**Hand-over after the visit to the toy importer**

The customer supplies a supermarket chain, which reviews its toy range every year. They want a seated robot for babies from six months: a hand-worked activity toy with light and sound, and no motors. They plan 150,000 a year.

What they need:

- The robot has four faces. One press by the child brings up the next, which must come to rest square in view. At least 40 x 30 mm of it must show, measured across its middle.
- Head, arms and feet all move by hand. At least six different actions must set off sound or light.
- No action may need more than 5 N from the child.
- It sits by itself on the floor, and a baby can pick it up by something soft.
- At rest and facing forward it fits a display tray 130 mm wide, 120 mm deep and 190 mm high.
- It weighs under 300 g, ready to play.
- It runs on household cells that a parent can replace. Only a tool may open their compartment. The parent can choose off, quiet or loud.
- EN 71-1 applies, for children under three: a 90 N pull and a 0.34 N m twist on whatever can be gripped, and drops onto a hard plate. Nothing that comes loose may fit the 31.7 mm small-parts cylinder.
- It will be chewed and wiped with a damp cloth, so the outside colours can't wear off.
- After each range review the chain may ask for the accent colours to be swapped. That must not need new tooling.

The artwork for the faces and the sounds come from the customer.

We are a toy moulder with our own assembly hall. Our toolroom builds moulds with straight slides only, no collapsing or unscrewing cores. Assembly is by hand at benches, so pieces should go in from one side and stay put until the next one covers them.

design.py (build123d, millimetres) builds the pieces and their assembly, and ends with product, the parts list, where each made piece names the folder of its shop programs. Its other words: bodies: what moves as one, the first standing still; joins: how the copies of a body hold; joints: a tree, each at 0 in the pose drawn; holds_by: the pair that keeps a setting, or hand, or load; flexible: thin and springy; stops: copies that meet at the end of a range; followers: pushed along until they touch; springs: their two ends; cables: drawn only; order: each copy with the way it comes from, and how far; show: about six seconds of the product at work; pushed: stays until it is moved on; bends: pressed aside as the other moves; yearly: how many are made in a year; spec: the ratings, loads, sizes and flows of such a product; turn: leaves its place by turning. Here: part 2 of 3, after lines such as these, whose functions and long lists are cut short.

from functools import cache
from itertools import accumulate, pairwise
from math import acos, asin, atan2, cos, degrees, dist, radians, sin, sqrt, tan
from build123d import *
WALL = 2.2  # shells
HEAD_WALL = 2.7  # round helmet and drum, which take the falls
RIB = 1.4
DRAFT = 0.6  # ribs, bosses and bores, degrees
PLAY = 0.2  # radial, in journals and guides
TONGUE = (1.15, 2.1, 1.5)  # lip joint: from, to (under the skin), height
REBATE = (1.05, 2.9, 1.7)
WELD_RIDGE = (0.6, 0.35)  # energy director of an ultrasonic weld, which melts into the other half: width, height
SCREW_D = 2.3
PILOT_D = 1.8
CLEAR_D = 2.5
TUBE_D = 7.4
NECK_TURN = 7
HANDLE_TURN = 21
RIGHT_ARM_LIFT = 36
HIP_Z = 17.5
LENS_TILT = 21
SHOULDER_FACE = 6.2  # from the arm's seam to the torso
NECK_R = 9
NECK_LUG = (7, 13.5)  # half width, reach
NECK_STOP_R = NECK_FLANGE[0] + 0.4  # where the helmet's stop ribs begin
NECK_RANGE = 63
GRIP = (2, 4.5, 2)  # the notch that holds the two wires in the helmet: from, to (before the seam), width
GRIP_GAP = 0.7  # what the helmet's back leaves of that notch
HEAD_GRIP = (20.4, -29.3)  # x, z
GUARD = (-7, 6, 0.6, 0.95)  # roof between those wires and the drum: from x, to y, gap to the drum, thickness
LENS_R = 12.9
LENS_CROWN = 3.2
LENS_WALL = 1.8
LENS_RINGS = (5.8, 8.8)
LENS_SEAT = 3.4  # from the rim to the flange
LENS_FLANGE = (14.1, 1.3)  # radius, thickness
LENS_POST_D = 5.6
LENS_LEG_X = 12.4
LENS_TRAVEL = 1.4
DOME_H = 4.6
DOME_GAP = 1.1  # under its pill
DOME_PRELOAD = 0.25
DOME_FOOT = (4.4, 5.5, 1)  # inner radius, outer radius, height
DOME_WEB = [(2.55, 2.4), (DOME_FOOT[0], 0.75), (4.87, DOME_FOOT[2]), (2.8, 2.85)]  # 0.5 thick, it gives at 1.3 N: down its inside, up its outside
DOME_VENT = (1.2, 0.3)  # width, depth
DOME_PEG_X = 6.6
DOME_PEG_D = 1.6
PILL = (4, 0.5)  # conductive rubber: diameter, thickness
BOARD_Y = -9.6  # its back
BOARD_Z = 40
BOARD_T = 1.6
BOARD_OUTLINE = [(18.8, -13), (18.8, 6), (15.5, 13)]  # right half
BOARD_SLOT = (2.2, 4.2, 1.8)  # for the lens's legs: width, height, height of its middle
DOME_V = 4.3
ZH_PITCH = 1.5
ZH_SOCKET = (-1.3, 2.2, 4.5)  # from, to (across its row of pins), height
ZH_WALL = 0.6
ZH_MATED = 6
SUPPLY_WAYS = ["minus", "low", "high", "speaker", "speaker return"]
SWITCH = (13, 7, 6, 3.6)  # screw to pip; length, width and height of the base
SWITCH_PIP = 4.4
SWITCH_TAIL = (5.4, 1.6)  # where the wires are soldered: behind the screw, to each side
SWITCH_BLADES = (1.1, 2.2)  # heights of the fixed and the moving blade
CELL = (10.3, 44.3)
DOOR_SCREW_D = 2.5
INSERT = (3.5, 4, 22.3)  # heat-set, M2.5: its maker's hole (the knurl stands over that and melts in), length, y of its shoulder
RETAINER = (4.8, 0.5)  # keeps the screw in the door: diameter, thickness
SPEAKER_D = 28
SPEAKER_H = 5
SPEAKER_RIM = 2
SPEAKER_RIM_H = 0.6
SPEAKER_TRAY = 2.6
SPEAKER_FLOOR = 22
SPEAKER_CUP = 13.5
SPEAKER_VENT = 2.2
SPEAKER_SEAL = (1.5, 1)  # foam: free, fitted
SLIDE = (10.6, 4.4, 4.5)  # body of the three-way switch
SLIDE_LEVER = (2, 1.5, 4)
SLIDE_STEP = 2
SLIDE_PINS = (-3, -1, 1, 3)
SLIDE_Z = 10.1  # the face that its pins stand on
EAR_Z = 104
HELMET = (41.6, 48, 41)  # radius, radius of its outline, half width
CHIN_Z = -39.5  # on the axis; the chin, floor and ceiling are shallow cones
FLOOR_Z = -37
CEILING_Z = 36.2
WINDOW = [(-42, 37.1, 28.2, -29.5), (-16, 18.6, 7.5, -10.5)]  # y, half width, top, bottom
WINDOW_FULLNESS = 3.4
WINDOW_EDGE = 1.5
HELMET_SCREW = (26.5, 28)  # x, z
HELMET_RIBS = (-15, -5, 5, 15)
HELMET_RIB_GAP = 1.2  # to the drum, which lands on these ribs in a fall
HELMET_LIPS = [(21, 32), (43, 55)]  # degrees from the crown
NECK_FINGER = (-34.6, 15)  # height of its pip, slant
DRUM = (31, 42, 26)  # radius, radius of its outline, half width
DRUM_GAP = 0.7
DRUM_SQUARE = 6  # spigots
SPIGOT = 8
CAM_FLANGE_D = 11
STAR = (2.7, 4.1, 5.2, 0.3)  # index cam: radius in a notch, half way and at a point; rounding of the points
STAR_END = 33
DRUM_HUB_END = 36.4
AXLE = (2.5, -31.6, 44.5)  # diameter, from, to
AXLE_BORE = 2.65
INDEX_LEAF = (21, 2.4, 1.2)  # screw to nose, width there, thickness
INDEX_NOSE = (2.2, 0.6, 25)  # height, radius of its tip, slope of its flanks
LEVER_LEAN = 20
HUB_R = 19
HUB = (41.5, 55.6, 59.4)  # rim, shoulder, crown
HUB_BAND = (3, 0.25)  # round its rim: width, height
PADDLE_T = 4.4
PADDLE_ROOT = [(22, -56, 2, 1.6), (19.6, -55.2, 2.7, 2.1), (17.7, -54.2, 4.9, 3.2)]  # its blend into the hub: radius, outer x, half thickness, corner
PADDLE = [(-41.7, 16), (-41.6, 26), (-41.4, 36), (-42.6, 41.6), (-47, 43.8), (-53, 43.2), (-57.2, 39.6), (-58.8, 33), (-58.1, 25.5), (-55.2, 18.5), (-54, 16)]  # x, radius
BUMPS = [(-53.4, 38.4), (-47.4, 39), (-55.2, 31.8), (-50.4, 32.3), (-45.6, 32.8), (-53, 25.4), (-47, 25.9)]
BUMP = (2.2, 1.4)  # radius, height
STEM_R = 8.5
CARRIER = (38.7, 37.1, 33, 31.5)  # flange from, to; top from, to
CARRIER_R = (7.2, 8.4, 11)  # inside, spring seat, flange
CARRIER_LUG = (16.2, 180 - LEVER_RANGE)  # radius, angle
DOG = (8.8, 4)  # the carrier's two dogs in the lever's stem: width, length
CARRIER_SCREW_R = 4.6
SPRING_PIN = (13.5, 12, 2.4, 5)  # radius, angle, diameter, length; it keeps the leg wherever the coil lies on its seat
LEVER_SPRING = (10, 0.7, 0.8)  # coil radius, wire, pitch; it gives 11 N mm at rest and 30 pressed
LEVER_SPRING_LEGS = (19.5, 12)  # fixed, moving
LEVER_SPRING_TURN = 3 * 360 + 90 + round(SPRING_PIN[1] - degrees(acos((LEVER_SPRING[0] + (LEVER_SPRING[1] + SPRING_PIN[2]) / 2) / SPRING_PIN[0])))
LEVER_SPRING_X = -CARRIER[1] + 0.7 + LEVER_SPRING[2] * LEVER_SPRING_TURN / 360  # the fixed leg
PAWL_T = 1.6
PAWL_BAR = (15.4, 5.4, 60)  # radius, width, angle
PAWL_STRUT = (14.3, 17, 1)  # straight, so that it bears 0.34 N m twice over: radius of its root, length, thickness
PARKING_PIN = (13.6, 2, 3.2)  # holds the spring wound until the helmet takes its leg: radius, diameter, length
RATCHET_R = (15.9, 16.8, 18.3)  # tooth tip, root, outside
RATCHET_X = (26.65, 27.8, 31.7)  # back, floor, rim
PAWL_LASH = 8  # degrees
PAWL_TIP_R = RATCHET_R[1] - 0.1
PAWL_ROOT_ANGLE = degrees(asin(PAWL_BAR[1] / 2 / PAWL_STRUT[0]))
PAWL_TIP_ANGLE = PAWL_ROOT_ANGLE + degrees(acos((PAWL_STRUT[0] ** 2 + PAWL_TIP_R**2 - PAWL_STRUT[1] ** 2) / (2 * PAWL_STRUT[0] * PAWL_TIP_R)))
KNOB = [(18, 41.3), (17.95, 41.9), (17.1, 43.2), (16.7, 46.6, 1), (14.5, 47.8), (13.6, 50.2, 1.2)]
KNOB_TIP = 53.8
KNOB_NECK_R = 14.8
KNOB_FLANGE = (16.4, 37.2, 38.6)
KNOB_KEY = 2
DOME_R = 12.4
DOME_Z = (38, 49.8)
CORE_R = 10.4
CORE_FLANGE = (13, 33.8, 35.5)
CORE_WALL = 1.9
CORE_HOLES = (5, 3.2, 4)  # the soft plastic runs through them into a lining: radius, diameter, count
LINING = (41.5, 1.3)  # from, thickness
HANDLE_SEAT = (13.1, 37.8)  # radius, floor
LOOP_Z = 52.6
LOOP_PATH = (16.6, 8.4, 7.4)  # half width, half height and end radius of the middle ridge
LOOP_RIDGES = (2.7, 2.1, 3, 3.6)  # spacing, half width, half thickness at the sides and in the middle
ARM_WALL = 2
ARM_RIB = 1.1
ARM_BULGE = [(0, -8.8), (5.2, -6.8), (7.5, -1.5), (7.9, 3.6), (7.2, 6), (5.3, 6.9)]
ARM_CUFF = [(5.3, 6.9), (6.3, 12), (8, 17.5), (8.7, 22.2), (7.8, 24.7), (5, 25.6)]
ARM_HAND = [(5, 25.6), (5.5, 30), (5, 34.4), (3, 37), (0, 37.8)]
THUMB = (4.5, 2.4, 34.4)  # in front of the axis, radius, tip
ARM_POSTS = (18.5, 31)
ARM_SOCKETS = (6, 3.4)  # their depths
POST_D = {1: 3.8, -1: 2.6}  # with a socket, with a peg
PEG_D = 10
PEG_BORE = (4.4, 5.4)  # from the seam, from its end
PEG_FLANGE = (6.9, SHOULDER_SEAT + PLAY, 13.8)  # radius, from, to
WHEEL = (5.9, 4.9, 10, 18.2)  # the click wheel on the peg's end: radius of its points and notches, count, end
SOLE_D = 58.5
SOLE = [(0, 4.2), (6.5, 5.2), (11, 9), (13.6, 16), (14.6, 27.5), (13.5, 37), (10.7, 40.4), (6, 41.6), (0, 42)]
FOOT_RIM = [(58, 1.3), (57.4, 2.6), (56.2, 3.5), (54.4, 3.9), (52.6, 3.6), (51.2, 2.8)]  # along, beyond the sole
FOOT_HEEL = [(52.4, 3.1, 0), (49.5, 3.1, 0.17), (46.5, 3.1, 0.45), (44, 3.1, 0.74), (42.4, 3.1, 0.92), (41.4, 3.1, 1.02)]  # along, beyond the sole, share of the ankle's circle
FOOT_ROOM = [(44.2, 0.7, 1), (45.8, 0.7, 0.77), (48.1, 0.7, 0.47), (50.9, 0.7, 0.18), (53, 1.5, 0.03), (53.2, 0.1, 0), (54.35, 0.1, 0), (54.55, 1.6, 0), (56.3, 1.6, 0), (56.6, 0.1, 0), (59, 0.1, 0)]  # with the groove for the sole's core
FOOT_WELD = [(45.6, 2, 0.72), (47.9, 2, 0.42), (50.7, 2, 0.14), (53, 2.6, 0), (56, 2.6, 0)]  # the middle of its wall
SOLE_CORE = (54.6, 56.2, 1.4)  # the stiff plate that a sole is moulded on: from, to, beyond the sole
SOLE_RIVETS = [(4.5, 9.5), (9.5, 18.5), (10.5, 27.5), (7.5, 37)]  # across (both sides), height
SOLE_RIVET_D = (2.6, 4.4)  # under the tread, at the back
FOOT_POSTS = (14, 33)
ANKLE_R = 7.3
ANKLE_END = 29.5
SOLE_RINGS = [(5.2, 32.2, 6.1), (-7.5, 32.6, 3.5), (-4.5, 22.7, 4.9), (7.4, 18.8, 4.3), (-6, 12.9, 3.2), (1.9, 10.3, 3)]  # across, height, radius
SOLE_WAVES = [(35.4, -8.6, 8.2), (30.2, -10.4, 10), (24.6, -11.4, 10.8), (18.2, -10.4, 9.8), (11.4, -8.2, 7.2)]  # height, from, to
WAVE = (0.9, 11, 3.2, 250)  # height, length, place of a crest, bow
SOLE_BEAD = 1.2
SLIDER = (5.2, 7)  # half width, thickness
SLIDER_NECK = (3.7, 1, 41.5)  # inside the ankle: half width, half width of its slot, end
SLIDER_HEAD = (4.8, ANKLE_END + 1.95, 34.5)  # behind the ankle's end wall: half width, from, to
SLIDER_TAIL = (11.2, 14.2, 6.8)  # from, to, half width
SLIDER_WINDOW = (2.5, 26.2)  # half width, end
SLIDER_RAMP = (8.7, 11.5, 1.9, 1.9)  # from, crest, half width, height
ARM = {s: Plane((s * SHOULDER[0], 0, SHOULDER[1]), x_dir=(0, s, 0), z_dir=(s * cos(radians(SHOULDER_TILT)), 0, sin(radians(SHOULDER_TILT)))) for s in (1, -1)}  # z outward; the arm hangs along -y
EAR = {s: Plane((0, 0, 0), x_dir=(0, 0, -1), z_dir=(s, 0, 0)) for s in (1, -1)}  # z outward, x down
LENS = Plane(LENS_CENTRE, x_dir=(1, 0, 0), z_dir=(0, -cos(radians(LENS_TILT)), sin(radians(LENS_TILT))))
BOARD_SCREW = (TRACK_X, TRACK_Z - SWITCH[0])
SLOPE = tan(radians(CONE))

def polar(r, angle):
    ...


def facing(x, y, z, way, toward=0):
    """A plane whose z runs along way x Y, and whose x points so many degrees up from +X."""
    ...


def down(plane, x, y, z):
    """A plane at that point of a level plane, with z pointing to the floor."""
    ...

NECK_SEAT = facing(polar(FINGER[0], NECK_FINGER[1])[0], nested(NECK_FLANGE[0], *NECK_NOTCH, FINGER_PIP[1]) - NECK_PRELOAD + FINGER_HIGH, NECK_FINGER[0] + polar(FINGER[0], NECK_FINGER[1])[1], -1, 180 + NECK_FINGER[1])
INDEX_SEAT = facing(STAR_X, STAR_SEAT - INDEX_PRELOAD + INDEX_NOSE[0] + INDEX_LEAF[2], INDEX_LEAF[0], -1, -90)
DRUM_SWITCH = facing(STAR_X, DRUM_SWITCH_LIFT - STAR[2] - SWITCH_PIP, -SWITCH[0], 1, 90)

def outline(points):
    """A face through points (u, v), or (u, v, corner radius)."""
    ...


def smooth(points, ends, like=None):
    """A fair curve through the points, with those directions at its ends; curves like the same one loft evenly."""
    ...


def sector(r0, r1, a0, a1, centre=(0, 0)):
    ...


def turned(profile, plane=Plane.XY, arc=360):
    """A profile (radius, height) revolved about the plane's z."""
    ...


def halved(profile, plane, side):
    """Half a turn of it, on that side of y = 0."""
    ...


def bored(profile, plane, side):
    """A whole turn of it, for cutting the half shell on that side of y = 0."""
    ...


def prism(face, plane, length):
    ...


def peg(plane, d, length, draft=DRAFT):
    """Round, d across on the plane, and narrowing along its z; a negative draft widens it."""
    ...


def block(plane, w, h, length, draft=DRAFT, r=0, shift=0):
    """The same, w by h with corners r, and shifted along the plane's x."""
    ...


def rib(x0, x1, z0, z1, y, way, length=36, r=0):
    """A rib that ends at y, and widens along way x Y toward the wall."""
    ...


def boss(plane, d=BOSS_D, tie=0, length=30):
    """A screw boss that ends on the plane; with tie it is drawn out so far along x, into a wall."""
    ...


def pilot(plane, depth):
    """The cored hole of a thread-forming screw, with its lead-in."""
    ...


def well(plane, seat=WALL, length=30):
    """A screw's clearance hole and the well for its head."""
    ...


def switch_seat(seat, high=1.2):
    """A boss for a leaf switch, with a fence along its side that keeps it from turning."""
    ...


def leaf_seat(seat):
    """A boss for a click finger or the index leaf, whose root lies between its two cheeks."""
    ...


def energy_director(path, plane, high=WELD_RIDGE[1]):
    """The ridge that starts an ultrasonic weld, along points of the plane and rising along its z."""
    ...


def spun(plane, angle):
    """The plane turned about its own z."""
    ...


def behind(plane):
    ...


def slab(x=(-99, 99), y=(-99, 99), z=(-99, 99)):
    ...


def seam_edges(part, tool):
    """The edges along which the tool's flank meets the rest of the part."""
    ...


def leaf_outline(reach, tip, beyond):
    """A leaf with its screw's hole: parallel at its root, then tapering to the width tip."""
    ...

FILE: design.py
def cap_profile(r, height, root):
    """Half of a spherical cap r wide on z = 0, on a short root."""
    ball = (r**2 + height**2) / (2 * height)
    with BuildSketch() as face:
        with BuildLine():
            RadiusArc((0, height), (r, 0), ball)
            Polyline((r, 0), (r, -root), (0, -root), (0, height))
        make_face()
    return face.sketch


@cache
def make_chest_lens():
    r, inner = LENS_R, LENS_R - LENS_WALL
    flange, back = LENS_FLANGE[0], -LENS_SEAT - LENS_FLANGE[1]
    ball = (r**2 + LENS_CROWN**2) / (2 * LENS_CROWN)
    under = lambda x: LENS_CROWN - ball + sqrt((ball - LENS_WALL) ** 2 - x**2)
    beyond = lambda y: slab(y=(y, 0), z=(0, 99)).moved(LENS.location.inverse())
    stop = BOARD_Y - BOARD_T - LENS_TRAVEL * cos(radians(LENS_TILT))
    with BuildSketch() as profile:
        with BuildLine():
            RadiusArc((0, LENS_CROWN), (r - 0.05, 0), ball)
            Polyline((r - 0.05, 0), (r, -LENS_SEAT), (flange, -LENS_SEAT), (flange, back), (inner + 0.1, back), (inner, under(inner)))
            RadiusArc((inner, under(inner)), (0, under(0)), LENS_WALL - ball)
            Line((0, under(0)), (0, LENS_CROWN))
        make_face()
        with Locations(*[(x, under(x) + 0.15) for x in LENS_RINGS]):
            Circle(0.7)
    with BuildPart() as post:  # presses the dome
        add(turned([(LENS_POST_D / 2 - 1.4, 2), (LENS_POST_D / 2, 2), (LENS_POST_D / 2 - 0.15, -13), (LENS_POST_D / 2 - 1.25, -13)], spun(Plane.XY, 60)))
        add(beyond(BOARD_Y - BOARD_T - DOME_H + DOME_PRELOAD), mode=Mode.SUBTRACT)
    with BuildPart() as legs:  # stop on the board
        add([block(down(Plane.XY, s * LENS_LEG_X, 0, back + 0.5), 1.9, 6.4, 12) for s in (1, -1)])
        add(beyond(stop), mode=Mode.SUBTRACT)
        add([block(down(Plane.XY, s * LENS_LEG_X, 0, -12), 1.5, 2, 5.4) for s in (1, -1)])
    with BuildPart() as lens:
        add(turned(profile.sketch, spun(Plane.XY, 90)))
        add(post.part)
        add(legs.part)
    return lens.part


@cache
def make_button_dome():
    r, pill = DOME_PEG_D / 2, PILL[0] / 2
    inner, outer, high = DOME_FOOT
    barbed = [(0, -0.2), (r - 0.05, -0.2), (r - 0.05, BOARD_T + 0.05), (r + 0.3, BOARD_T + 0.25), (r - 0.3, BOARD_T + 1.6), (0, BOARD_T + 1.6)]
    plunger = [(0, DOME_GAP + PILL[1]), (pill, DOME_GAP + PILL[1]), (pill + 0.1, DOME_WEB[0][1])]
    with BuildPart() as dome:
        with BuildSketch():
            SlotCenterToCenter(2 * DOME_PEG_X, 3.6)
            Circle(outer - 0.3, mode=Mode.SUBTRACT)
        extrude(amount=high)
        add(turned([*plunger, *DOME_WEB[:2], (inner, 0), (outer, 0), (outer, high), *DOME_WEB[2:], (DOME_WEB[-1][0], DOME_H, 0.3), (0, DOME_H)], spun(Plane.XY, 45)))
        add([turned(barbed, down(Plane.XY, s * DOME_PEG_X, 0, 0)) for s in (1, -1)])
        Box(DOME_VENT[0], 3 * outer, 2 * DOME_VENT[1], mode=Mode.SUBTRACT)
    return dome.part


def socket_pin(name, k):
    """Where way k of a socket lies along its row."""
    ways = len(SUPPLY_WAYS) if name == "supply" else 2
    return ((ways - 1) / 2 - k) * ZH_PITCH


def board_holes():
    return [(s * BOARD_SCREW[0], BOARD_SCREW[1] - BOARD_Z, CLEAR_D) for s in (1, -1)] + [(s * DOME_PEG_X, DOME_V, DOME_PEG_D) for s in (1, -1)]


@cache
def make_main_board():
    with BuildPart() as board:
        with BuildSketch():
            Polygon(*BOARD_OUTLINE, *[(-u, v) for u, v in BOARD_OUTLINE[::-1]], align=None)
            for u, v, d in board_holes():
                with Locations((u, v)):
                    Circle(d / 2, mode=Mode.SUBTRACT)
            with Locations(*[(s * LENS_LEG_X, BOARD_SLOT[2]) for s in (1, -1)]):
                SlotOverall(BOARD_SLOT[1], BOARD_SLOT[0], rotation=90, mode=Mode.SUBTRACT)
        extrude(amount=BOARD_T)
    return board.part


# ---------------------------------------------------------------- head


def barrel_r(size, x, inset=0):
    r, arc, _ = size
    return r - arc + sqrt((arc - inset) ** 2 - x**2)


def helmet_y(x, z):
    """How far from the seam the helmet's inner wall lies at x, z."""
    return sqrt(barrel_r(HELMET, x, HEAD_WALL) ** 2 - z**2)


@cache
def barrel(size, inset=0):
    """The profile (radius, x) of helmet and drum: one arc between two cheeks."""
    x = size[2] - inset
    edge = barrel_r(size, x, inset)
    tip = x + (edge - 2) * SLOPE
    with BuildSketch() as profile:
        with BuildLine():
            ThreePointArc((edge, -x), (size[0] - inset, 0), (edge, x))
            Polyline((edge, x), (2, tip), (0, tip), (0, -tip), (2, -tip), (edge, -x))
        make_face()
    return profile.sketch


def barrel_room(size):
    more = HEAD_WALL - WALL
    return barrel((size[0] - more, size[1] - more, size[2]), WALL)


def barrel_lip(size, lip, a0, a1):
    more = 0.5 if lip is REBATE else 0
    return sector(size[1] - lip[1], size[1] - lip[0], a0 - more, a1 + more, (0, size[0] - size[1]))


def helmet_lips(lip):
    strips = [barrel_lip(HELMET, lip, *sorted((90 + s * a0, 90 + s * a1))) for a0, a1 in HELMET_LIPS for s in (1, -1)]
    return [prism(s, Plane.XZ.offset(-0.5), lip[2] + 0.5).rotate(Axis.Y, turn) for s in strips for turn in (0, 180)]


@cache
def window(grow=0):
    """The bevel round the face."""
    turns = [polar(1, 180 * k / 14 - 90) for k in range(15)]
    unit = [tuple(k / (abs(c) ** WINDOW_FULLNESS + abs(s) ** WINDOW_FULLNESS) ** (1 / WINDOW_FULLNESS) for k in (c, s)) for c, s in turns]
    with BuildPart() as funnel:
        for y, half, top, bottom in WINDOW:
            with BuildSketch(Plane.XZ.offset(-y)):
                with BuildLine():
                    for s in (1, -1):
                        add(smooth([(s * (half + grow) * u, (top + bottom) / 2 + ((top - bottom) / 2 + grow) * v) for u, v in unit], ((s, 0), (-s, 0)), unit))
                make_face()
        loft()
    return funnel.part


def between_cones(z0, z1, side):
    """What lies between a shallow bowl at z0 and a shallow roof at z1."""
    return bored([(0, z0), (2, z0), (60, z0 + 58 * SLOPE), (60, z1 - 58 * SLOPE), (2, z1), (0, z1)], Plane.XY, side)


def helmet_bores(side, grow=0):
    """For the neck, the handle, the ear knob and the lever."""
    seat, floor, core = HANDLE_SEAT[0] + grow, HANDLE_SEAT[1] - grow, CORE_R + PLAY + grow
    neck, knob, stem = NECK_R + PLAY + grow, KNOB_NECK_R + 0.1 + grow, STEM_R + PLAY + grow
    return [
        bored([(0, -46), (neck, -46), (neck, -32), (0, -32)], Plane.XY, side),
        bored([(0, 32), (core, 32), (core, floor - 0.09), (seat, floor), (seat, 46), (0, 46)], Plane.XY, side),
        bored([(0, 34), (knob, 34), (knob, 46), (0, 46)], EAR[1], side),
        bored([(0, 34), (stem, 34), (stem, 46), (0, 46)], EAR[-1], side),
    ]


def drum_room(grow=0):
    return bored(barrel((*DRUM[:2], DRUM[2] + 3), -DRUM_GAP - grow), EAR[1], -1)


def knob_notch(grow=0):
    return slab(x=(37, 46), y=(-KNOB_KEY / 2 - 0.1 - grow, KNOB_KEY / 2 + 0.1 + grow), z=(-KNOB_FLANGE[0] + 0.2 - grow, KNOB_FLANGE[0] - 0.2 + grow))


@cache
def helmet_shell(side):
    with BuildPart() as room:
        add(bored(barrel_room(HELMET), EAR[1], side))
        add(between_cones(FLOOR_Z, CEILING_Z, side), mode=Mode.INTERSECT)
        if side < 0:
            add(window(1.25 * WALL), mode=Mode.SUBTRACT)
    with BuildPart() as shell:
        add(halved(barrel(HELMET), EAR[1], side))
        if side < 0:
            add(window(), mode=Mode.SUBTRACT)
            fillet(seam_edges(shell.part, window()), WINDOW_EDGE)
        add(between_cones(CHIN_Z, 50, side), mode=Mode.INTERSECT)
        add(room.part, mode=Mode.SUBTRACT)
        if side < 0:
            add(drum_room(), mode=Mode.SUBTRACT)
        add(helmet_bores(side), mode=Mode.SUBTRACT)
        add(knob_notch(), mode=Mode.SUBTRACT)
    return shell.part


def helmet_screws(way):
    x, z = HELMET_SCREW
    return [facing(a * x, 0, b * z, way, degrees(atan2(b * (z + HELMET[1] - HELMET[0]), a * x))) for a in (1, -1) for b in (1, -1)]


def within_helmet(side):
    """Half way into the wall, where ribs and bosses end."""
    with BuildPart() as limit:
        add(bored(barrel(HELMET, WALL / 2), EAR[1], side))
        add(between_cones(FLOOR_Z - 1, CEILING_Z + 1, side), mode=Mode.INTERSECT)
    return limit.part


def wire_guard():
    """A roof that follows the drum over the neck, so that the wires' slack can't touch the faces."""
    x0, end, gap, thick = GUARD
    r, arc, _ = DRUM
    with BuildPart() as guard:
        for y in (end, -24):
            more = (end - y) * tan(radians(DRAFT))
            with BuildSketch(Plane.XZ.offset(-y)):
                add(sector(arc + gap - more, arc + gap + thick + more, *(degrees(asin(x / (arc + gap))) - 90 for x in (x0 - more, HEAD_GRIP[0] - 0.3 + more)), (0, arc - r)))
        loft()
    return guard.part


@cache
def make_helmet_front():
    x, z = HEAD_GRIP
    with BuildPart() as inside:
        add([boss(p, tie=4) for p in helmet_screws(-1)] + switch_seat(facing(*DRUM_SWITCH.origin, 1, 180)))
        add(rib(x - RIB / 2, x + RIB / 2, CHIN_Z, z + GRIP[2] / 2 + RIB, -GRIP[0], -1, 22))  # holds the neck's wires in a notch, and ends in the guard
        add(slab(x=(x - 1, x + 1), y=(-GRIP[1], 0), z=(z - GRIP[2] / 2, z + GRIP[2] / 2)), mode=Mode.SUBTRACT)
        add(wire_guard())
        add(within_helmet(-1), mode=Mode.INTERSECT)
    with BuildPart() as front:
        add(helmet_shell(-1))
        add(inside.part)
        add([pilot(p, 11) for p in helmet_screws(-1)] + [pilot(behind(DRUM_SWITCH), 12)], mode=Mode.SUBTRACT)
        add(helmet_lips(REBATE), mode=Mode.SUBTRACT)
    return front.part


@cache
def make_helmet_back():
    grip_x, grip_z = HEAD_GRIP
    leg_x, leg_y, leg_z = LEVER_SPRING_X + 0.25, LEVER_SPRING[0] + LEVER_SPRING[1] / 2, LEVER_SPRING_LEGS[0]
    with BuildPart() as neck_stops:
        add([rib(s * NECK_STOP_R, s * (NECK_STOP_R + 4.5), CHIN_Z, NECK_FINGER[0] - 0.1, 0, 1, 20) for s in (1, -1)])
        add([slab(x=(-NECK_LUG[0] - 0.03, NECK_LUG[0] + 0.03), y=(-20, 0)).rotate(Axis.Z, s * NECK_RANGE) for s in (1, -1)], mode=Mode.SUBTRACT)
    with BuildPart() as leg_seat:  # its V finds the spring's leg as the helmet closes, and lifts it off the parking pin
        add(rib(leg_x - 2.2, leg_x + 2.2, leg_z - 2.3, leg_z + 2, leg_y - 1.8, 1, 20))
        add(prism(outline([(leg_x + u, leg_y + v) for u, v in ((-0.4, 0), (0.4, 0), (1.6, -2), (-1.6, -2))]), Plane.XY.offset(leg_z - 4), 8), mode=Mode.SUBTRACT)
    with BuildPart() as inside:
        add([rib(x - 0.55, x + 0.55, -25, 25, 14, 1, 28) for x in HELMET_RIBS])
        add(bored(barrel(DRUM, -HELMET_RIB_GAP), EAR[1], 1), mode=Mode.SUBTRACT)
        add([boss(p, TUBE_D, tie=3) for p in helmet_screws(1)])
        add([rib(-HELMET[2], -CARRIER[1] - 0.1, *sorted((s * (CARRIER_R[2] + 0.5), s * (CARRIER_LUG[0] + 3))), 0, 1, 16) for s in (1, -1)])  # end the lever's stroke
        add([leg_seat.part, neck_stops.part])
        add(rib(grip_x - RIB / 2, grip_x + RIB / 2, CHIN_Z, grip_z + 0.9, 0.2, 1, 24))
        add(rib(grip_x - RIB / 2 + 0.1, grip_x + RIB / 2 - 0.1, grip_z - GRIP[2] / 2 + 0.2, grip_z + GRIP[2] / 2 - 0.2, GRIP_GAP - GRIP[1], 1, 4.5))  # clamps the neck's wires in the front's notch
        add(leaf_seat(NECK_SEAT) + leaf_seat(INDEX_SEAT))
        add(within_helmet(1), mode=Mode.INTERSECT)
    with BuildPart() as back:
        add(helmet_shell(1))
        add(inside.part)
        add(helmet_lips(TONGUE))
        add([well(p) for p in helmet_screws(1)], mode=Mode.SUBTRACT)
        add([pilot(behind(p), min(helmet_y(p.origin.X, p.origin.Z) - p.origin.Y, 12)) for p in (NECK_SEAT, INDEX_SEAT)], mode=Mode.SUBTRACT)
    return back.part


def diamond(flats, corner):
    with BuildSketch() as square:
        RectangleRounded(flats, flats, corner, rotation=45)
    return square.sketch


def drum_sockets(grow=0):
    return [prism(diamond(DRUM_SQUARE + 2 * grow, 0.3), EAR[s].offset(DRUM[2] - SPIGOT - 1), SPIGOT + 2) for s in (1, -1)]


@cache
def make_drum_half():  # two faces; the seam lies between faces
    end = DRUM[2]
    with BuildPart() as web:
        add([rib(s * (end - 6), s * (end - 6 - RIB), -4.5 - DRUM_SQUARE / 2, 4.5 + DRUM_SQUARE / 2, 0, 1) for s in (1, -1)])
        add(bored(barrel(DRUM, WALL / 2), EAR[1], 1), mode=Mode.INTERSECT)
    with BuildPart() as half:
        add(halved(barrel(DRUM), EAR[1], 1))
        add(bored(barrel_room(DRUM), EAR[1], 1), mode=Mode.SUBTRACT)
        add(web.part)
        add(prism(barrel_lip(DRUM, TONGUE, 58, 122), Plane.XZ.offset(-0.5), TONGUE[2] + 0.5))
        add(prism(barrel_lip(DRUM, REBATE, 58, 122), Plane.XZ.offset(0.5), -REBATE[2] - 0.5).mirror(Plane.XY), mode=Mode.SUBTRACT)
        add(drum_sockets(), mode=Mode.SUBTRACT)
        add(energy_director([(x, z + DRUM[0] - DRUM[1]) for x, z in (polar(DRUM[1] - sum(TONGUE[:2]) / 2, a) for a in range(60, 121, 5))], Plane.XZ.offset(TONGUE[2]), REBATE[2] - TONGUE[2] + WELD_RIDGE[1]))
        add([energy_director([(s * (end - WALL / 2 + (20 - z) * SLOPE), z) for z in (5, 20)], Plane.XZ) for s in (1, -1)])
    return half.part


def drum_spigot():
    return prism(diamond(DRUM_SQUARE - 0.15, 0.5).rotate(Axis.Z, 45), Plane.XY.offset(RATCHET_X[0]), -SPIGOT)

@cache
def make_index_cam():  # a star with one notch for each face
    back, floor, _ = RATCHET_X
    notch, flank, point, rounding = STAR
    with BuildSketch() as star:
        with BuildLine():
            for a in range(0, 360, 90):
                for s in (1, -1):
                    ThreePointArc(polar(notch, a), polar(flank, a + s * 22.5), polar(point, a + s * 45))
        make_face()
        fillet(star.vertices(), rounding)
    with BuildPart() as cam:
        add(peg(Plane.XY.offset(back), CAM_FLANGE_D, floor - back))
        add([drum_spigot(), prism(star.sketch, Plane.XY.offset(floor), STAR_END - floor), peg(Plane.XY.offset(STAR_END), 5, DRUM_HUB_END - STAR_END)])
        add(peg(Plane.XY, AXLE_BORE, DRUM_HUB_END, 0), mode=Mode.SUBTRACT)
    return cam.part


def make_axle():
    with BuildPart() as axle:
        Cylinder(AXLE[0] / 2, AXLE[2] - AXLE[1], align=(Align.CENTER, Align.CENTER, Align.MIN))
        chamfer(axle.edges().filter_by(GeomType.CIRCLE), 0.3)
    return axle.part


@cache
def make_ratchet():  # a cup with one tooth for each face
    tip, root, outside = RATCHET_R
    back, floor, rim = RATCHET_X
    with BuildSketch() as teeth:
        with BuildLine():
            for a in range(0, 360, 90):
                ThreePointArc(polar(tip, a), polar((tip + root) / 2, a + 30), polar(root, a + 60))
                CenterArc((0, 0), root, a + 60, 30)
                Line(polar(root, a + 90), polar(tip, a + 90))
        make_face()
    with BuildPart() as ratchet:
        add(peg(Plane.XY.offset(back), 2 * outside, rim - back, -DRAFT))
        add(prism(teeth.sketch, spun(Plane.XY.offset(floor), PAWL_BAR[2] + PAWL_TIP_ANGLE + PAWL_LASH), rim), mode=Mode.SUBTRACT)
        add(drum_spigot())
        add(peg(Plane.XY, AXLE_BORE, rim, 0), mode=Mode.SUBTRACT)
    return ratchet.part


def carrier_screws(turn=0):
    return [polar(CARRIER_SCREW_R, a + turn) for a in (90, 270)]


@cache
def make_pawl():  # two struts that push the ratchet's teeth end-on, and bend aside on the way back
    reach, width, angle = PAWL_BAR
    root, tip = Vector(polar(PAWL_STRUT[0], PAWL_ROOT_ANGLE)), Vector(polar(PAWL_TIP_R, PAWL_TIP_ANGLE))
    along, outward = (tip - root).normalized(), tip.normalized()
    aside, forward = along.rotate(Axis.Z, 90) * PAWL_STRUT[2] / 2, outward.rotate(Axis.Z, 90)
    point = [tip + edge * (aside.length**2 / abs(edge.dot(aside))) for edge in (-forward, -outward)]  # square, as the corner of a tooth is
    with BuildPart() as pawl:
        with BuildSketch():
            Rectangle(3 * reach, width)
            Circle(reach, mode=Mode.INTERSECT)
            Circle(7.2)
            with PolarLocations(0, 2):
                Polygon(root - along - aside, point[0], tip, point[1], root - along + aside, align=None)
            fillet([vertices().sort_by_distance((root + aside) * s)[0] for s in (1, -1)], 0.6)
            Circle(2.4, mode=Mode.SUBTRACT)
            with Locations(*carrier_screws(-angle)):
                Circle(CLEAR_D / 2, mode=Mode.SUBTRACT)
        extrude(amount=PAWL_T)
        add([peg(Plane((s * PARKING_PIN[0], 0, PAWL_T)), *PARKING_PIN[1:]) for s in (1, -1)])
    return pawl.part


@cache
def make_pawl_carrier():  # keeps the lever in, stops it and takes its spring
    outer, inner, under, top = CARRIER
    room, seat, flange = CARRIER_R
    collar = RATCHET_X[1] + 0.15
    with BuildPart() as dogs:
        add(turned([(room + 0.07, outer), (STEM_R - 0.05, outer), (STEM_R - 0.1, outer + DOG[1]), (room + 0.12, outer + DOG[1])], spun(Plane.XY, 90)))
        add(block(Plane.XY.offset(outer), 2 * flange, *DOG), mode=Mode.INTERSECT)
    with BuildPart() as carrier:
        add(turned([(flange, outer), (flange, inner), (seat + 0.07, inner), (seat, top, 0.4), (2.35, top), (2.35, collar), (AXLE_BORE / 2 + 0.2, collar), (AXLE_BORE / 2, collar + 0.2), (AXLE_BORE / 2, 0.3 - AXLE[1]), (0, 0.3 - AXLE[1]), (0, under), (room, under), (room + 0.07, outer)]))
        add(prism(sector(flange - 1, CARRIER_LUG[0], 0, CARRIER_LUG[1]), Plane.XY.offset(inner), outer - inner))
        add(dogs.part)
        add(peg(down(Plane.XY, *polar(*SPRING_PIN[:2]), inner), *SPRING_PIN[2:]))
        with Locations(*[(u, v, top) for u, v in carrier_screws()]):
            Cylinder(CLEAR_D / 2, 6, mode=Mode.SUBTRACT)
    return carrier.part


@cache
def make_lever_spring():
    r, wire, pitch = LEVER_SPRING
    height, half = pitch * LEVER_SPRING_TURN / 360, wire / 2 + 0.02
    turns = Edge.make_helix(pitch, height, r)
    with BuildPart() as spring:
        add(turned([(r - half, -half), (r + half, -half), (r + half, height + half), (r - half, height + half)], spun(Plane.XY, 180)))
        add([peg(Plane(turns @ t, z_dir=(turns % t) * way), wire, leg, 0) for t, way, leg in zip((0, 1), (-1, 1), LEVER_SPRING_LEGS)])
    return spring.part


@cache
def make_index_leaf():
    reach, width, thick = INDEX_LEAF
    high, tip, slope = INDEX_NOSE
    apex = high + tip / sin(radians(slope)) - tip
    half = apex * tan(radians(slope))
    with BuildPart() as leaf:
        with BuildSketch():
            add(leaf_outline(reach, width, half + 0.6))
        extrude(amount=thick)
        with BuildSketch(Plane.XZ), Locations((reach, thick)):
            add(outline([(-half, 0), (half, 0), (0, apex, tip)]))
        extrude(amount=width / 2 - 0.05, both=True)
    return leaf.part


def domed(rim, tip, rest):
    """A profile that is domed from the rim (radius, height) to the tip on the axis; rest runs back from the tip to the rim."""
    with BuildSketch() as face:
        with BuildLine():
            TangentArc((0, tip), rim, tangent=(1, 0))
            Polyline((0, tip), *[p[:2] for p in rest], rim)
        make_face()
        for u, v, *radius in rest:
            if radius:
                fillet(face.vertices().sort_by_distance((u, v, 0))[0], radius[0])
    return face.sketch


LEVER_BOSSES = [Plane(EAR[-1].from_local_coords((*polar(CARRIER_SCREW_R, a - LEVER_LEAN), CARRIER[2])), x_dir=EAR[-1].from_local_coords((*polar(1, a - LEVER_LEAN), 0)), z_dir=(-1, 0, 0)) for a in (90, 270)]


def lever_room(grow=0):
    """The hollow of the lever's hub."""
    rim, shoulder, crown = HUB
    r, less = HUB_R - WALL + grow, WALL - grow
    return turned(domed((r - 0.5, shoulder - less), crown - less, [(0, rim - 12), (r + 0.2, rim - 12)]), spun(EAR[-1], 90))


@cache
def make_ear_lever():
    rim, shoulder, crown = HUB
    wide, band = HUB_BAND
    skin = domed((HUB_R - 0.4, shoulder - 0.7), crown, [(0, rim), (HUB_R + band, rim, 0.6), (HUB_R + band, rim + wide), (HUB_R - 0.1, rim + wide + 0.4)])
    with BuildSketch() as profile:
        add(skin)
        fillet(profile.vertices().sort_by_distance((HUB_R, shoulder, 0))[0], 3)
    with BuildSketch() as blade:
        with BuildLine():
            edge = Spline(*PADDLE)
            Line(edge @ 0, edge @ 1)
        make_face()
    with BuildPart() as paddle:
        with BuildSketch(Plane.XZ):
            add(blade.sketch)
        extrude(amount=PADDLE_T / 2, both=True)
        fillet([e for e in paddle.edges() if e.geom_type != GeomType.LINE], 1.7)
        add([turned(cap_profile(*BUMP, 0.5), facing(x, -PADDLE_T / 2, r, -1)) for x, r in BUMPS])
        add(block(facing(-50.2, PADDLE_T / 2, 31.8, -1), 12.4, 17, 1.6, 10, 4.5), mode=Mode.SUBTRACT)  # dished behind the bumps
    with BuildPart() as root:
        for r, x, half, corner in PADDLE_ROOT:
            with BuildSketch(Plane.XY.offset(r)), Locations(((x - rim - 0.7) / 2, 0)):
                RectangleRounded(-x - rim - 0.7, 2 * half, corner)
        loft()
    with BuildPart() as inside:  # stem, screw bosses and ribs
        add(turned([(STEM_R - 1.8, CARRIER[0] + 0.05), (STEM_R - 0.03, CARRIER[0] + 0.05), (STEM_R + 0.2, crown), (STEM_R - 2, crown)], EAR[-1]))
        add(block(spun(EAR[-1].offset(CARRIER[0]), -LEVER_LEAN), 3 * STEM_R, DOG[0] + PLAY, DOG[1] + PLAY), mode=Mode.SUBTRACT)
        add([boss(p, length=27) for p in LEVER_BOSSES])
        add([block(p.offset(CARRIER[0] - CARRIER[2] + 0.3), 3, 3, 21, -DRAFT, shift=1.8) for p in LEVER_BOSSES])
        add([block(spun(EAR[-1].offset(rim + 2), a), 9.4, 1.1, 16, -DRAFT, shift=STEM_R + 4) for a in range(45, 360, 90)])
        add(lever_room(WALL / 2), mode=Mode.INTERSECT)
    with BuildPart() as lever:
        add(turned(profile.sketch, EAR[-1]))
        add(paddle.part)
        add(root.part)
        add(lever_room(), mode=Mode.SUBTRACT)
        add(inside.part)
        add([pilot(p, 17) for p in LEVER_BOSSES], mode=Mode.SUBTRACT)
    return lever.part


@cache
def make_ear_knob():
    flange, x0, x1 = KNOB_FLANGE
    bore, cheek = KNOB_NECK_R - 1.7, KNOB[0][1]
    groove = [(bore, x0), (flange, x0), (flange, x1), (KNOB_NECK_R, x1 + 0.06), (KNOB_NECK_R, cheek - 0.06)]
    with BuildPart() as knob:
        add(turned(domed((KNOB[-1][0] - 1.1, KNOB[-1][1] + 0.9), KNOB_TIP, [(0, x0), *groove[1:], *KNOB])))
        room = domed((bore - 1.7, KNOB_TIP - 4.6), KNOB_TIP - WALL, [(0, x0 - 1), (bore + 0.1, x0 - 1), (bore, 46)])
        add(turned(room), mode=Mode.SUBTRACT)
        add(peg(Plane.XY.offset(DRUM_HUB_END + 0.3), 4.7, KNOB_TIP - 1.2 - DRUM_HUB_END - 0.3, -DRAFT))  # carries the axle
        add(turned([(0, 30), (AXLE[0] / 2 + 0.4, 30), (AXLE[0] / 2 + 0.4, DRUM_HUB_END + 0.3), (AXLE[0] / 2 + 0.08, DRUM_HUB_END + 0.8), (AXLE[0] / 2 + 0.05, AXLE[2]), (0.85, AXLE[2]), (0.78, KNOB_TIP - WALL - 0.3), (0, KNOB_TIP - WALL - 0.3)]), mode=Mode.SUBTRACT)
        add([slab(x=sorted((s * (KNOB_NECK_R - 0.5), s * (flange - 0.4))), y=(-KNOB_KEY / 2, KNOB_KEY / 2), z=(x1 - 0.3, cheek + 0.3)) for s in (1, -1)])
    return knob.part


def dome_profile(r, z0, top):
    """Straight up from z0, then a quarter ellipse to the top."""
    spring = DOME_Z[0] + 1.5
    with BuildSketch() as face:
        with BuildLine():
            add(smooth([(polar(r, a)[0], spring + polar(top - spring, a)[1]) for a in range(0, 91, 18)], ((-0.02, 1), (-1, 0))))
            Polyline((0, top), (0, z0), (r + (spring - z0) * 0.012, z0), (r, spring))
        make_face()
    return face.sketch


def core_skin():
    return turned(dome_profile(CORE_R - 0.05, CORE_FLANGE[1], DOME_Z[1] - 2), spun(Plane.XY, 45))


def core_room(inset=0):
    return turned(dome_profile(CORE_R - CORE_WALL - inset, CORE_FLANGE[1] - 1, DOME_Z[1] - 3.8 - inset))


@cache
def make_handle_core():
    flange, z0, z1 = CORE_FLANGE
    with BuildPart() as core:
        add(core_skin())
        add(turned([(0, z0), (flange, z0), (flange, z1), (0, z1)], spun(Plane.XY, 45)))
        add(core_room(), mode=Mode.SUBTRACT)
        with Locations((0, 0, LINING[0])), PolarLocations(CORE_HOLES[0], CORE_HOLES[2], 22.5):
            Cylinder(CORE_HOLES[1] / 2, DOME_Z[1] - LINING[0], align=(Align.CENTER, Align.CENTER, Align.MIN), mode=Mode.SUBTRACT)
    return core.part


@cache
def make_handle():
    a, b, r = LOOP_PATH
    step, half, side, middle = LOOP_RIDGES
    crown = ((a - r) ** 2 + b**2 - r**2) / (2 * (b - r))
    lean = degrees(atan2(crown - b, a - r))
    with BuildSketch() as ridges:
        with Locations((-step, 0), (step, 0)):
            SlotOverall(2 * side, 2 * half, rotation=90)
        SlotOverall(2 * middle, 2 * half - 0.6, rotation=90)
    with BuildPart() as loop:
        with BuildLine(facing(0, 0, LOOP_Z, -1)) as path:
            CenterArc((0, b - crown), crown, lean, 180 - 2 * lean)
            CenterArc((a - r, 0), r, -lean, 2 * lean)
            CenterArc((r - a, 0), r, 180 - lean, 2 * lean)
            CenterArc((0, crown - b), crown, -lean, -(90 - lean) * 0.7)
            CenterArc((0, crown - b), crown, lean - 180, (90 - lean) * 0.7)
        track = path.wire()
        with BuildSketch(Plane(track @ 0, x_dir=(track % 0).cross(Vector(0, 1, 0)), z_dir=track % 0)):
            add(ridges.sketch)
        sweep(path=track)
    with BuildPart() as handle:
        add(turned(dome_profile(DOME_R, *DOME_Z), spun(Plane.XY, 90)))
        add(loop.part)
        add([make_handle_core(), core_room(LINING[1]), core_room() & slab(z=(0, LINING[0]))], mode=Mode.SUBTRACT)
    return handle.part


# ---------------------------------------------------------------- arms


def arm_axis(up, x=0):
    """For half a turn about the arm's own line, on the side up x Z of its seam."""
    return Plane((x, 0, 0), x_dir=(up, 0, 0), z_dir=(0, -1, 0))


def arm_rows(inset):
    """The arm's outline, so far under its skin: (radius, length)."""
    return [(0, -8.8 + inset), (5.2 - 0.6 * inset, -6.8 + 0.8 * inset), (7.5 - inset, -1.5), (7.8 - inset, 3.6), (5.4 - inset, 6.9 - 0.6 * inset), (6.3 - inset, 12), (8 - inset, 17.5), (8.6 - inset, 22.2), (5.1 - inset, 25.6 - 0.7 * inset), (5.5 - inset, 30), (5 - inset, 34.2), (2.8 - 0.5 * inset, 37 - inset), (0, 37.6 - inset)]


def arm_room(inset):
    (_, top), *rows, (_, tip) = arm_rows(inset)
    with BuildPart() as room:
        add(turned([(0, top + 0.3), (1.5, top + 0.3), *rows, (1, tip), (0, tip)], Plane((0, 0, 0), x_dir=(1, 0, 1), z_dir=(0, -1, 0))))
        add(slab(z=(-20, -SHOULDER_FACE + PLAY + inset)), mode=Mode.SUBTRACT)
    return room.part


@cache
def arm_half(side, up):
    """The outer (up = 1) or inner (-1) half of the left (side = 1) or right arm."""
    with BuildSketch() as profile:
        with BuildLine():
            add(smooth(ARM_BULGE, ((1, 0.05), (-1, 0.25))))
            add(smooth(ARM_CUFF, ((0.12, 1), (-1, 0.2))))
            add(smooth(ARM_HAND, ((0.15, 1), (-1, 0.05))))
            Line(ARM_HAND[-1], ARM_BULGE[0])
        make_face()
    ahead, r, tip = THUMB
    with BuildSketch() as thumb:
        with BuildLine():
            TangentArc((0, tip), (r, tip - r), tangent=(1, 0))
            Polyline((r, tip - r), (r - 0.2, ARM_HAND[0][1] - 1.5), (0, ARM_HAND[0][1] - 1.5), (0, tip))
        make_face()
    posts = [Plane((0, -w, 0), z_dir=(0, 0, up)) for w in ARM_POSTS]
    seam = Plane((0, 0, 0), x_dir=(0, -1, 0), z_dir=(0, 0, up))
    with BuildPart() as inside:  # posts, a spine and a cross rib that root the shoulder's peg
        add([boss(p, POST_D[up], length=9) for p in posts])
        add([block(seam, ARM_POSTS[0] + 9, ARM_RIB, 9, -DRAFT, shift=(ARM_POSTS[0] - 9) / 2), block(seam, ARM_RIB, 18, 9, -DRAFT)])
        if up < 0:
            add(boss(seam, PEG_BORE[0] + 3, length=9))
        add(arm_room(ARM_WALL / 2), mode=Mode.INTERSECT)
    with BuildPart() as half:
        add(turned(profile.sketch, arm_axis(up), 180))
        add(turned(thumb.sketch, arm_axis(up, -side * ahead), 180))
        add(arm_room(ARM_WALL), mode=Mode.SUBTRACT)
        add(inside.part)
        if up > 0:
            add([pilot(p, depth) for p, depth in zip(posts, ARM_SOCKETS)], mode=Mode.SUBTRACT)
        else:
            flange, z0, z1 = PEG_FLANGE
            add(slab(z=(-20, PLAY - SHOULDER_FACE)), mode=Mode.SUBTRACT)
            add([peg(behind(p), PILOT_D - 0.1, 2.4, 2) for p in posts])
            add([energy_director([(s * r, -w) for r, w in arm_rows(ARM_WALL / 2)[1:-1]], Plane.XY) for s in (1, -1)])
            add(turned([(0, 4.4), (PEG_D / 2, 4.4), (PEG_D / 2, z0 - 0.08), (flange, z0), (flange, z1), (0, z1)], behind(Plane.XY)))
            add(click_wheel())
            add([peg(seam, PEG_BORE[0], WHEEL[3]), peg(Plane.XY.offset(-WHEEL[3]), PEG_BORE[1], WHEEL[3] - z1 + 1)], mode=Mode.SUBTRACT)
    return half.part


def click_wheel():
    """V notches that meet in points, on the end of the shoulder's peg."""
    point, notch, count, end = WHEEL
    with BuildPart() as wheel:
        for z, more in ((end, 0), (PEG_FLANGE[2], (end - PEG_FLANGE[2]) * tan(radians(DRAFT)))):
            with BuildSketch(Plane.XY.offset(-z)):
                add(outline([(*polar((point if k % 2 else notch) + more, 180 * k / count), 0.3) for k in range(2 * count)]))
        loft(ruled=True)
    return wheel.part


def make_left_arm_outer():
    return arm_half(1, 1)


def make_left_arm_inner():
    return arm_half(1, -1)


def make_right_arm_outer():
    return arm_half(-1, 1)


def make_right_arm_inner():
    return arm_half(-1, -1)


# ---------------------------------------------------------------- feet


def sole_line(beyond, share=0, circle=ANKLE_R):
    """The right half of the sole's outline, so far beyond its edge, and drawn by that share toward the ankle's circle."""
    points, out = [Vector(p) for p in SOLE], []
    middle = Vector(0, (SOLE[0][1] + SOLE[-1][1]) / 2)
    for k, p in enumerate(points):
        along = Vector(1, 0) if k == 0 else Vector(-1, 0) if k == len(points) - 1 else ((p - points[k - 1]).normalized() + (points[k + 1] - p).normalized()).normalized()
        q = p + along.rotate(Axis.Z, -90) * beyond
        q += (Vector(0, HIP_Z) + (p - middle).normalized() * circle - q) * share
        out.append((q.X, q.Y))
    return out


def foot_loft(rows, side, past=0, ruled=False):
    """Half a foot through rows (along the leg, beyond the sole, share); a room runs past the seam."""
    with BuildPart() as body:
        for d, beyond, *share in rows:
            points = [(side * x, z) for x, z in sole_line(beyond, *share)]
            (_, z0), (_, z1) = points[0], points[-1]
            with BuildSketch(Plane.XZ.offset(d)):
                with BuildLine():
                    add(smooth(points, ((side, 0.03), (-side, 0.03)), SOLE))
                    Polyline(points[-1], *([(-side * past, z1), (-side * past, z0)] if past else []), points[0])
                make_face()
        loft(ruled=ruled)
    return body.part


def ankle_axis(side):
    return Plane((0, 0, HIP_Z), x_dir=(0, 0, -side), z_dir=(0, -1, 0))


def ankle_room(side, grow=0):
    r, end = ANKLE_R - 1.8 + grow, ANKLE_END + 1.9 - grow
    return turned([(0, end - 0.1), (2, end - 0.1), (r, end), (r, FOOT_ROOM[0][0] + 0.5), (0, FOOT_ROOM[0][0] + 0.5)], Plane((0, 0, HIP_Z), x_dir=(-side, 0, 0), z_dir=(0, -1, 0)))


def slider_slot(side, half, d0, d1, grow=0):
    return block(Plane((-side * 0.5, -(d0 + d1) / 2, HIP_Z), x_dir=(0, 1, 0), z_dir=(side, 0, 0)), d1 - d0, SLIDER[1] + 0.16 + 2 * grow, half + 0.55 + grow)


@cache
def foot_half(side):
    posts = [Plane((0, -SOLE_CORE[0] + POST_D[1] / 2 + 0.4, z), x_dir=(0, 1, 0), z_dir=(side, 0, 0)) for z in FOOT_POSTS]
    with BuildPart() as inside:  # posts that locate the halves and back the sole, a web that steadies the slider
        add([boss(p, POST_D[side], length=19) for p in posts])
        add([block(p, 2.05, 1.2, 19, -DRAFT, shift=-1.025) for p in posts])
        add(foot_loft([(49, 2, 0.3), (52, 2.3, 0), (56, 2.6, 0)], side, 1, True), mode=Mode.INTERSECT)
        add(turned([(0, 39), (2, 39), (ANKLE_R - 1, 38.85), (ANKLE_R - 1, 40.45), (2, 40.3), (0, 40.3)], ankle_axis(side), 180))
    with BuildPart() as half:
        add(foot_loft(FOOT_RIM, side))
        add(foot_loft(FOOT_HEEL, side))
        add(turned([(0, ANKLE_END - 0.18), (2, ANKLE_END - 0.18), (ANKLE_R, ANKLE_END), (ANKLE_R, 43), (0, 43)], ankle_axis(side), 180))
        add(foot_loft(FOOT_ROOM, side, 1, True), mode=Mode.SUBTRACT)
        add(ankle_room(side), mode=Mode.SUBTRACT)
        add(inside.part)
        add([slider_slot(side, SLIDER_NECK[0], ANKLE_END - 1, SLIDER_NECK[2]), slider_slot(side, SLIDER_HEAD[0], SLIDER_HEAD[1] - 0.05, SLIDER_HEAD[2] + PLAY)], mode=Mode.SUBTRACT)
        if side > 0:
            add([pilot(p, 12) for p in posts], mode=Mode.SUBTRACT)
        else:
            add([peg(behind(p), PILOT_D - 0.1, 3, 2) for p in posts])
            for end, way in ((0, -1), (-1, 1)):
                ankle = [(-d, HIP_Z + way * (ANKLE_R - 0.9)) for d in (ANKLE_END + 0.6, FOOT_HEEL[-1][0] + 1.4)]
                add(energy_director(ankle + [(-d, sole_line(*row)[end][1]) for d, *row in FOOT_WELD], Plane.YZ))
    return half.part


def make_foot_socket_half():
    return foot_half(1)


def make_foot_peg_half():
    return foot_half(-1)


def sole_face(beyond):
    right = sole_line(beyond)
    with BuildSketch() as face:
        with BuildLine():
            add([smooth([(s * x, z) for x, z in right], ((s, 0), (-s, 0)), SOLE) for s in (1, -1)])
        make_face()
    return face.sketch


def sole_rivets():
    """Where the soft plastic runs through the core, into countersinks on its back."""
    d0, d1, _ = SOLE_CORE
    neck, head = (d / 2 for d in SOLE_RIVET_D)
    return [turned([(0, 0), (head, 0), (head - 0.02, 0.4), (neck, d1 - d0), (0, d1 - d0)], Plane((s * x, z, d0 - SOLE_D))) for x, z in SOLE_RIVETS for s in (1, -1)]


@cache
def make_sole_core():  # its rim lies in the foot's groove
    d0, d1, beyond = SOLE_CORE
    with BuildPart() as core:
        add(prism(sole_face(beyond), Plane.XY.offset(d1 - SOLE_D), d0 - d1))
        add(sole_rivets(), mode=Mode.SUBTRACT)
    return core.part


@cache
def sole_plate():
    """Its tread lies on z = 0."""
    with BuildPart() as plate:
        add(prism(sole_face(0), Plane.XY, SOLE_CORE[1] - SOLE_D))
        fillet(plate.edges().group_by(Axis.Z)[-1], 0.5)
        add(sole_rivets())
    return plate.part


@cache
def make_left_sole():
    with BuildPart() as sole:
        add(sole_plate())
        for x, z, r in SOLE_RINGS:
            with Locations((x, z, -0.1)):
                Torus(r - SOLE_BEAD, SOLE_BEAD)
    return sole.part


@cache
def make_right_sole():
    def wave(z, x0, x1):
        high, long, crest, sag = WAVE
        xs = [x0 + (x1 - x0) * k / 10 for k in range(11)]
        line = Edge.make_spline([Vector(x, z + high * cos(radians(360 / long * (x - crest))) - x * x / sag, -0.1) for x in xs])
        ends = [Plane(line @ t, x_dir=(0, 0, -1), z_dir=(line % t) * way) for t, way in ((0, -1), (1, 1))]
        with BuildPart() as ridge:
            with BuildSketch(ends[0]):
                Circle(SOLE_BEAD + 0.1)
            sweep(path=line)
            add([turned(cap_profile(SOLE_BEAD + 0.08, SOLE_BEAD, 0.2), end) for end in ends])
        return ridge.part

    with BuildPart() as sole:
        add(sole_plate())
        add([wave(*w) for w in SOLE_WAVES])
    return sole.part


@cache
def make_leg_slider():
    half, thick = SLIDER
    d0, d1, ears = SLIDER_TAIL
    window, end = SLIDER_WINDOW
    neck, slot, tip = SLIDER_NECK
    head, h0, h1 = SLIDER_HEAD
    nose, crest, wide, high = SLIDER_RAMP
    right = [(ears, -d0, 0.6), (ears, -d1), (half, -d1), (half, 0.25 - ANKLE_END), (neck, 0.25 - ANKLE_END, 0.25), (neck, -h0, 0.25), (head, -h0), (head, -h1), (neck, -h1), (neck, -tip, 0.8)]
    with BuildPart() as slider:
        with BuildSketch():
            add(outline(right + [(-x, *rest) for x, *rest in right[::-1]]))
            with Locations((0, -(d1 + end) / 2)):
                RectangleRounded(2 * window, end - d1, 0.3, mode=Mode.SUBTRACT)
            with Locations((0, -(end + tip) / 2)):
                RectangleRounded(2 * slot, tip - end - 5, 0.8 * slot, mode=Mode.SUBTRACT)
        extrude(amount=thick / 2, taper=DRAFT)
        add(block(Plane((0, -(nose + crest) / 2, 0)), 2 * wide + 0.2, crest - nose, thick / 2))
        mirror(about=Plane.XY)
        with BuildSketch(Plane.YZ):  # the ramp that lifts the leaf switch
            with Locations((0, thick / 2)):
                add(outline([(-nose - 0.1, -0.1), (-nose - 0.15, 0.8), (0.6 - crest, high, 0.8), (-0.6 - crest, high, 0.8), (0.15 - d1, 0.8), (0.1 - d1, -0.1)]))
        extrude(amount=wide, both=True)
    return slider.part


# ---------------------------------------------------------------- bought parts


@cache
def make_screw(length, d=SCREW_D, head=4.4, high=1.9):
    with BuildPart() as screw:
        point = [(0.25, -length), (d / 2, 0.8 * d - length)] if d == SCREW_D else [(d / 2 - 0.3, -length), (d / 2, 0.3 - length)]
        add(turned([(0, -length), *point, (d / 2, 0), (head / 2, 0), (head / 2, high / 2), (head / 3, high), (0, high)]))
        with BuildSketch(Plane.XY.offset(high)):
            Rectangle(2.3, 0.55)
            Rectangle(0.55, 2.3)
        extrude(amount=-1, mode=Mode.SUBTRACT)
    return screw.part


def ring(outside, bore, z0, z1):
    return turned([(bore / 2, z0), (outside / 2, z0), (outside / 2, z1), (bore / 2, z1)])


def make_door_insert():
    return ring(INSERT[0], DOOR_SCREW_D, -INSERT[1], 0)


def make_screw_retainer():
    return ring(RETAINER[0], DOOR_SCREW_D, -RETAINER[1], 0)


def make_speaker_seal():  # drawn at its free thickness
    return ring(SPEAKER_D, SPEAKER_D - 2 * SPEAKER_RIM, 0, SPEAKER_SEAL[0])


def make_carbon_pill():
    return peg(Plane.XY, *PILL, 0)


def zh_block(ways, inset, z0, z1):
    half = (ways + 1) * ZH_PITCH / 2 - inset
    return slab(x=(-half, half), y=(ZH_SOCKET[0] + inset, ZH_SOCKET[1] - inset), z=(z0, z1))


@cache
def make_socket(ways):
    with BuildPart() as socket:
        add(zh_block(ways, 0, 0, ZH_SOCKET[2]))
        add(zh_block(ways, ZH_WALL, 1, ZH_MATED), mode=Mode.SUBTRACT)
    return socket.part


@cache
def make_plug(ways):
    with BuildPart() as plug:
        add([zh_block(ways, ZH_WALL - 0.015, 1, ZH_MATED), zh_block(ways, 0.05, ZH_MATED - 0.9, ZH_MATED)])
        with Locations((0, 0, ZH_MATED)), GridLocations(ZH_PITCH, 0, ways, 1):
            Box(1, 1, 3, mode=Mode.SUBTRACT)
    return plug.part


def make_cell():
    r, length = CELL[0] / 2, CELL[1]
    return turned([(0, 0), (r - 0.4, 0), (r, 0.5), (r, length - 1.7), (r - 0.4, length - 1.2), (1.85, length - 1.2), (1.85, length), (0, length)])


@cache
def make_leaf_switch_base():
    reach, length, width, height = SWITCH
    with BuildPart() as base:
        Box(length, width, height, align=(Align.CENTER, Align.CENTER, Align.MIN))
        Cylinder(CLEAR_D / 2, 10, mode=Mode.SUBTRACT)
        add(slab(x=(length / 2 - 0.1, reach - 1.5), y=(-1.5, 1.5), z=(SWITCH_BLADES[0], SWITCH_BLADES[0] + 0.2)))  # the fixed blade and its contact
        add(peg(Plane((reach - 2.6, 0, SWITCH_BLADES[0] + 0.1)), 1.4, SWITCH_BLADES[1] - SWITCH_BLADES[0] - 0.35, 10))
        for way, z in zip((1, -1), SWITCH_BLADES):
            add(slab(x=(-SWITCH_TAIL[0] - 0.6, 0.1 - length / 2), y=(way * SWITCH_TAIL[1] - 0.7, way * SWITCH_TAIL[1] + 0.7), z=(z, z + 0.2)))
    return base.part


@cache
def make_leaf_switch_blade():
    reach, length, _, _ = SWITCH
    z = SWITCH_BLADES[1]
    with BuildPart() as blade:
        add(slab(x=(length / 2, reach + 1.7), y=(-1.5, 1.5), z=(z, z + 0.2)))
        add(turned(cap_profile(1.3, 1.2, SWITCH_PIP - 1.3 - z), Plane((reach, 0, SWITCH_PIP - 1.2))))
    return blade.part


def make_speaker_basket():
    a, b, g = SPEAKER_D / 2 - SPEAKER_RIM - 0.8, SPEAKER_FLOOR / 2, -SPEAKER_RIM_H
    with BuildPart() as basket:
        add(turned([(0, -SPEAKER_TRAY), (b, -SPEAKER_TRAY), (a, g), (SPEAKER_D / 2, g), (SPEAKER_D / 2, g - 0.5), (a + 0.5, g - 0.5), (b + 0.4, -SPEAKER_TRAY - 0.5), (0, -SPEAKER_TRAY - 0.5)]))
        with PolarLocations((SPEAKER_CUP + SPEAKER_FLOOR) / 4, 6):
            Cylinder(SPEAKER_VENT / 2, 100, mode=Mode.SUBTRACT)
        with Locations((0, 0, -SPEAKER_H)):
            Cylinder(SPEAKER_CUP / 2, SPEAKER_H - SPEAKER_TRAY, align=(Align.CENTER, Align.CENTER, Align.MIN))  # the magnet in its cup
    return basket.part


def make_speaker_cone():
    a, g, c = SPEAKER_D / 2 - SPEAKER_RIM, -SPEAKER_RIM_H, SPEAKER_CUP * 0.36
    roll, low = 0.07 * SPEAKER_D, -SPEAKER_TRAY + 0.6
    with BuildPart() as cone:
        with BuildSketch(Plane.XZ):
            with BuildLine():
                for up in (0, 0.25):
                    Line((a - 0.02, g + up), (a - 0.8, g + up))
                    ThreePointArc((a - 0.8, g + up), (a - 0.8 - roll / 2, g + up + 0.1 * roll), (a - 0.8 - roll, g + up))
                    Line((a - 0.8 - roll, g + up), (c, low + up))
                    ThreePointArc((c, low + up), (c / 2, low + up + 0.19 * c), (0, low + up + 0.25 * c))
                Line((a - 0.02, g), (a - 0.02, g + 0.25))
                Line((0, low + 0.25 * c), (0, low + 0.25 * c + 0.25))
            make_face()
        revolve(axis=Axis.Z)
    return cone.part


def make_speaker_gasket():
    return ring(SPEAKER_D, SPEAKER_D - 2 * SPEAKER_RIM, -SPEAKER_RIM_H, 0)


SPEAKER_PADS = [(s * SPEAKER_CUP * 0.1, -(SPEAKER_FLOOR + SPEAKER_CUP) / 4, -SPEAKER_TRAY - 1.1) for s in (1, -1)]


def make_speaker_terminals():
    with BuildPart() as terminals:
        with Locations((0, SPEAKER_PADS[0][1], -SPEAKER_TRAY - 0.5)):
            Box(SPEAKER_CUP * 0.38, (SPEAKER_FLOOR - SPEAKER_CUP) / 2 - 0.6, 0.6, align=(Align.CENTER, Align.CENTER, Align.MAX))
        with Locations(*SPEAKER_PADS):
            Cylinder(1.08, 0.2, align=(Align.CENTER, Align.CENTER, Align.MAX))
    return terminals.part


def make_slide_switch_body():
    length, width, height = SLIDE
    with BuildPart() as body:
        with Locations((0, 0, height / 2)):
            Box(length - 0.4, width - 0.4, height)
            with Locations((0, 0, 0.4)):
                Box(length, width, height - 0.8)
            with Locations((0, 0, height / 2)):
                Box(SLIDE_LEVER[0] + 2 * SLIDE_STEP + 0.2, SLIDE_LEVER[1] + 0.2, 2, mode=Mode.SUBTRACT)
        with Locations(*[(x, 0, -1.2) for x in SLIDE_PINS]):
            Box(0.6, 0.4, 4)
        with Locations((-5.1, 0, -1), (5.1, 0, -1)):
            Box(0.3, 1.1, 4)
    return body.part


def make_slide_switch_lever():
    with BuildPart() as lever:
        with Locations((-SLIDE_STEP, 0, SLIDE[2] - 0.95)):
            Box(*SLIDE_LEVER[:2], SLIDE_LEVER[2] + 0.95, align=(Align.CENTER, Align.CENTER, Align.MIN))
    return lever.part


# ---------------------------------------------------------------- assembly

HEAD = Pos(0, 0, EAR_Z) * Rot(0, 0, NECK_TURN)
LEVER_SIDE = HEAD * EAR[-1].location
KNOB_SIDE = HEAD * EAR[1].location
CROWN = Pos(0, 0, EAR_Z) * Rot(0, 0, HANDLE_TURN)
LIFT = {1: 0, -1: RIGHT_ARM_LIFT}
ARM_AT = {s: ARM[s].location * Rot(0, 0, LIFT[s]) for s in (1, -1)}
OVER = Rot(180, 0, 0)
SLIDE_AT = Pos(0, 0, SLIDE_Z) * OVER
LEVER_SPRING_AT = HEAD * Plane((LEVER_SPRING_X, 0, 0), x_dir=(0, 1, 0), z_dir=(-1, 0, 0)).location
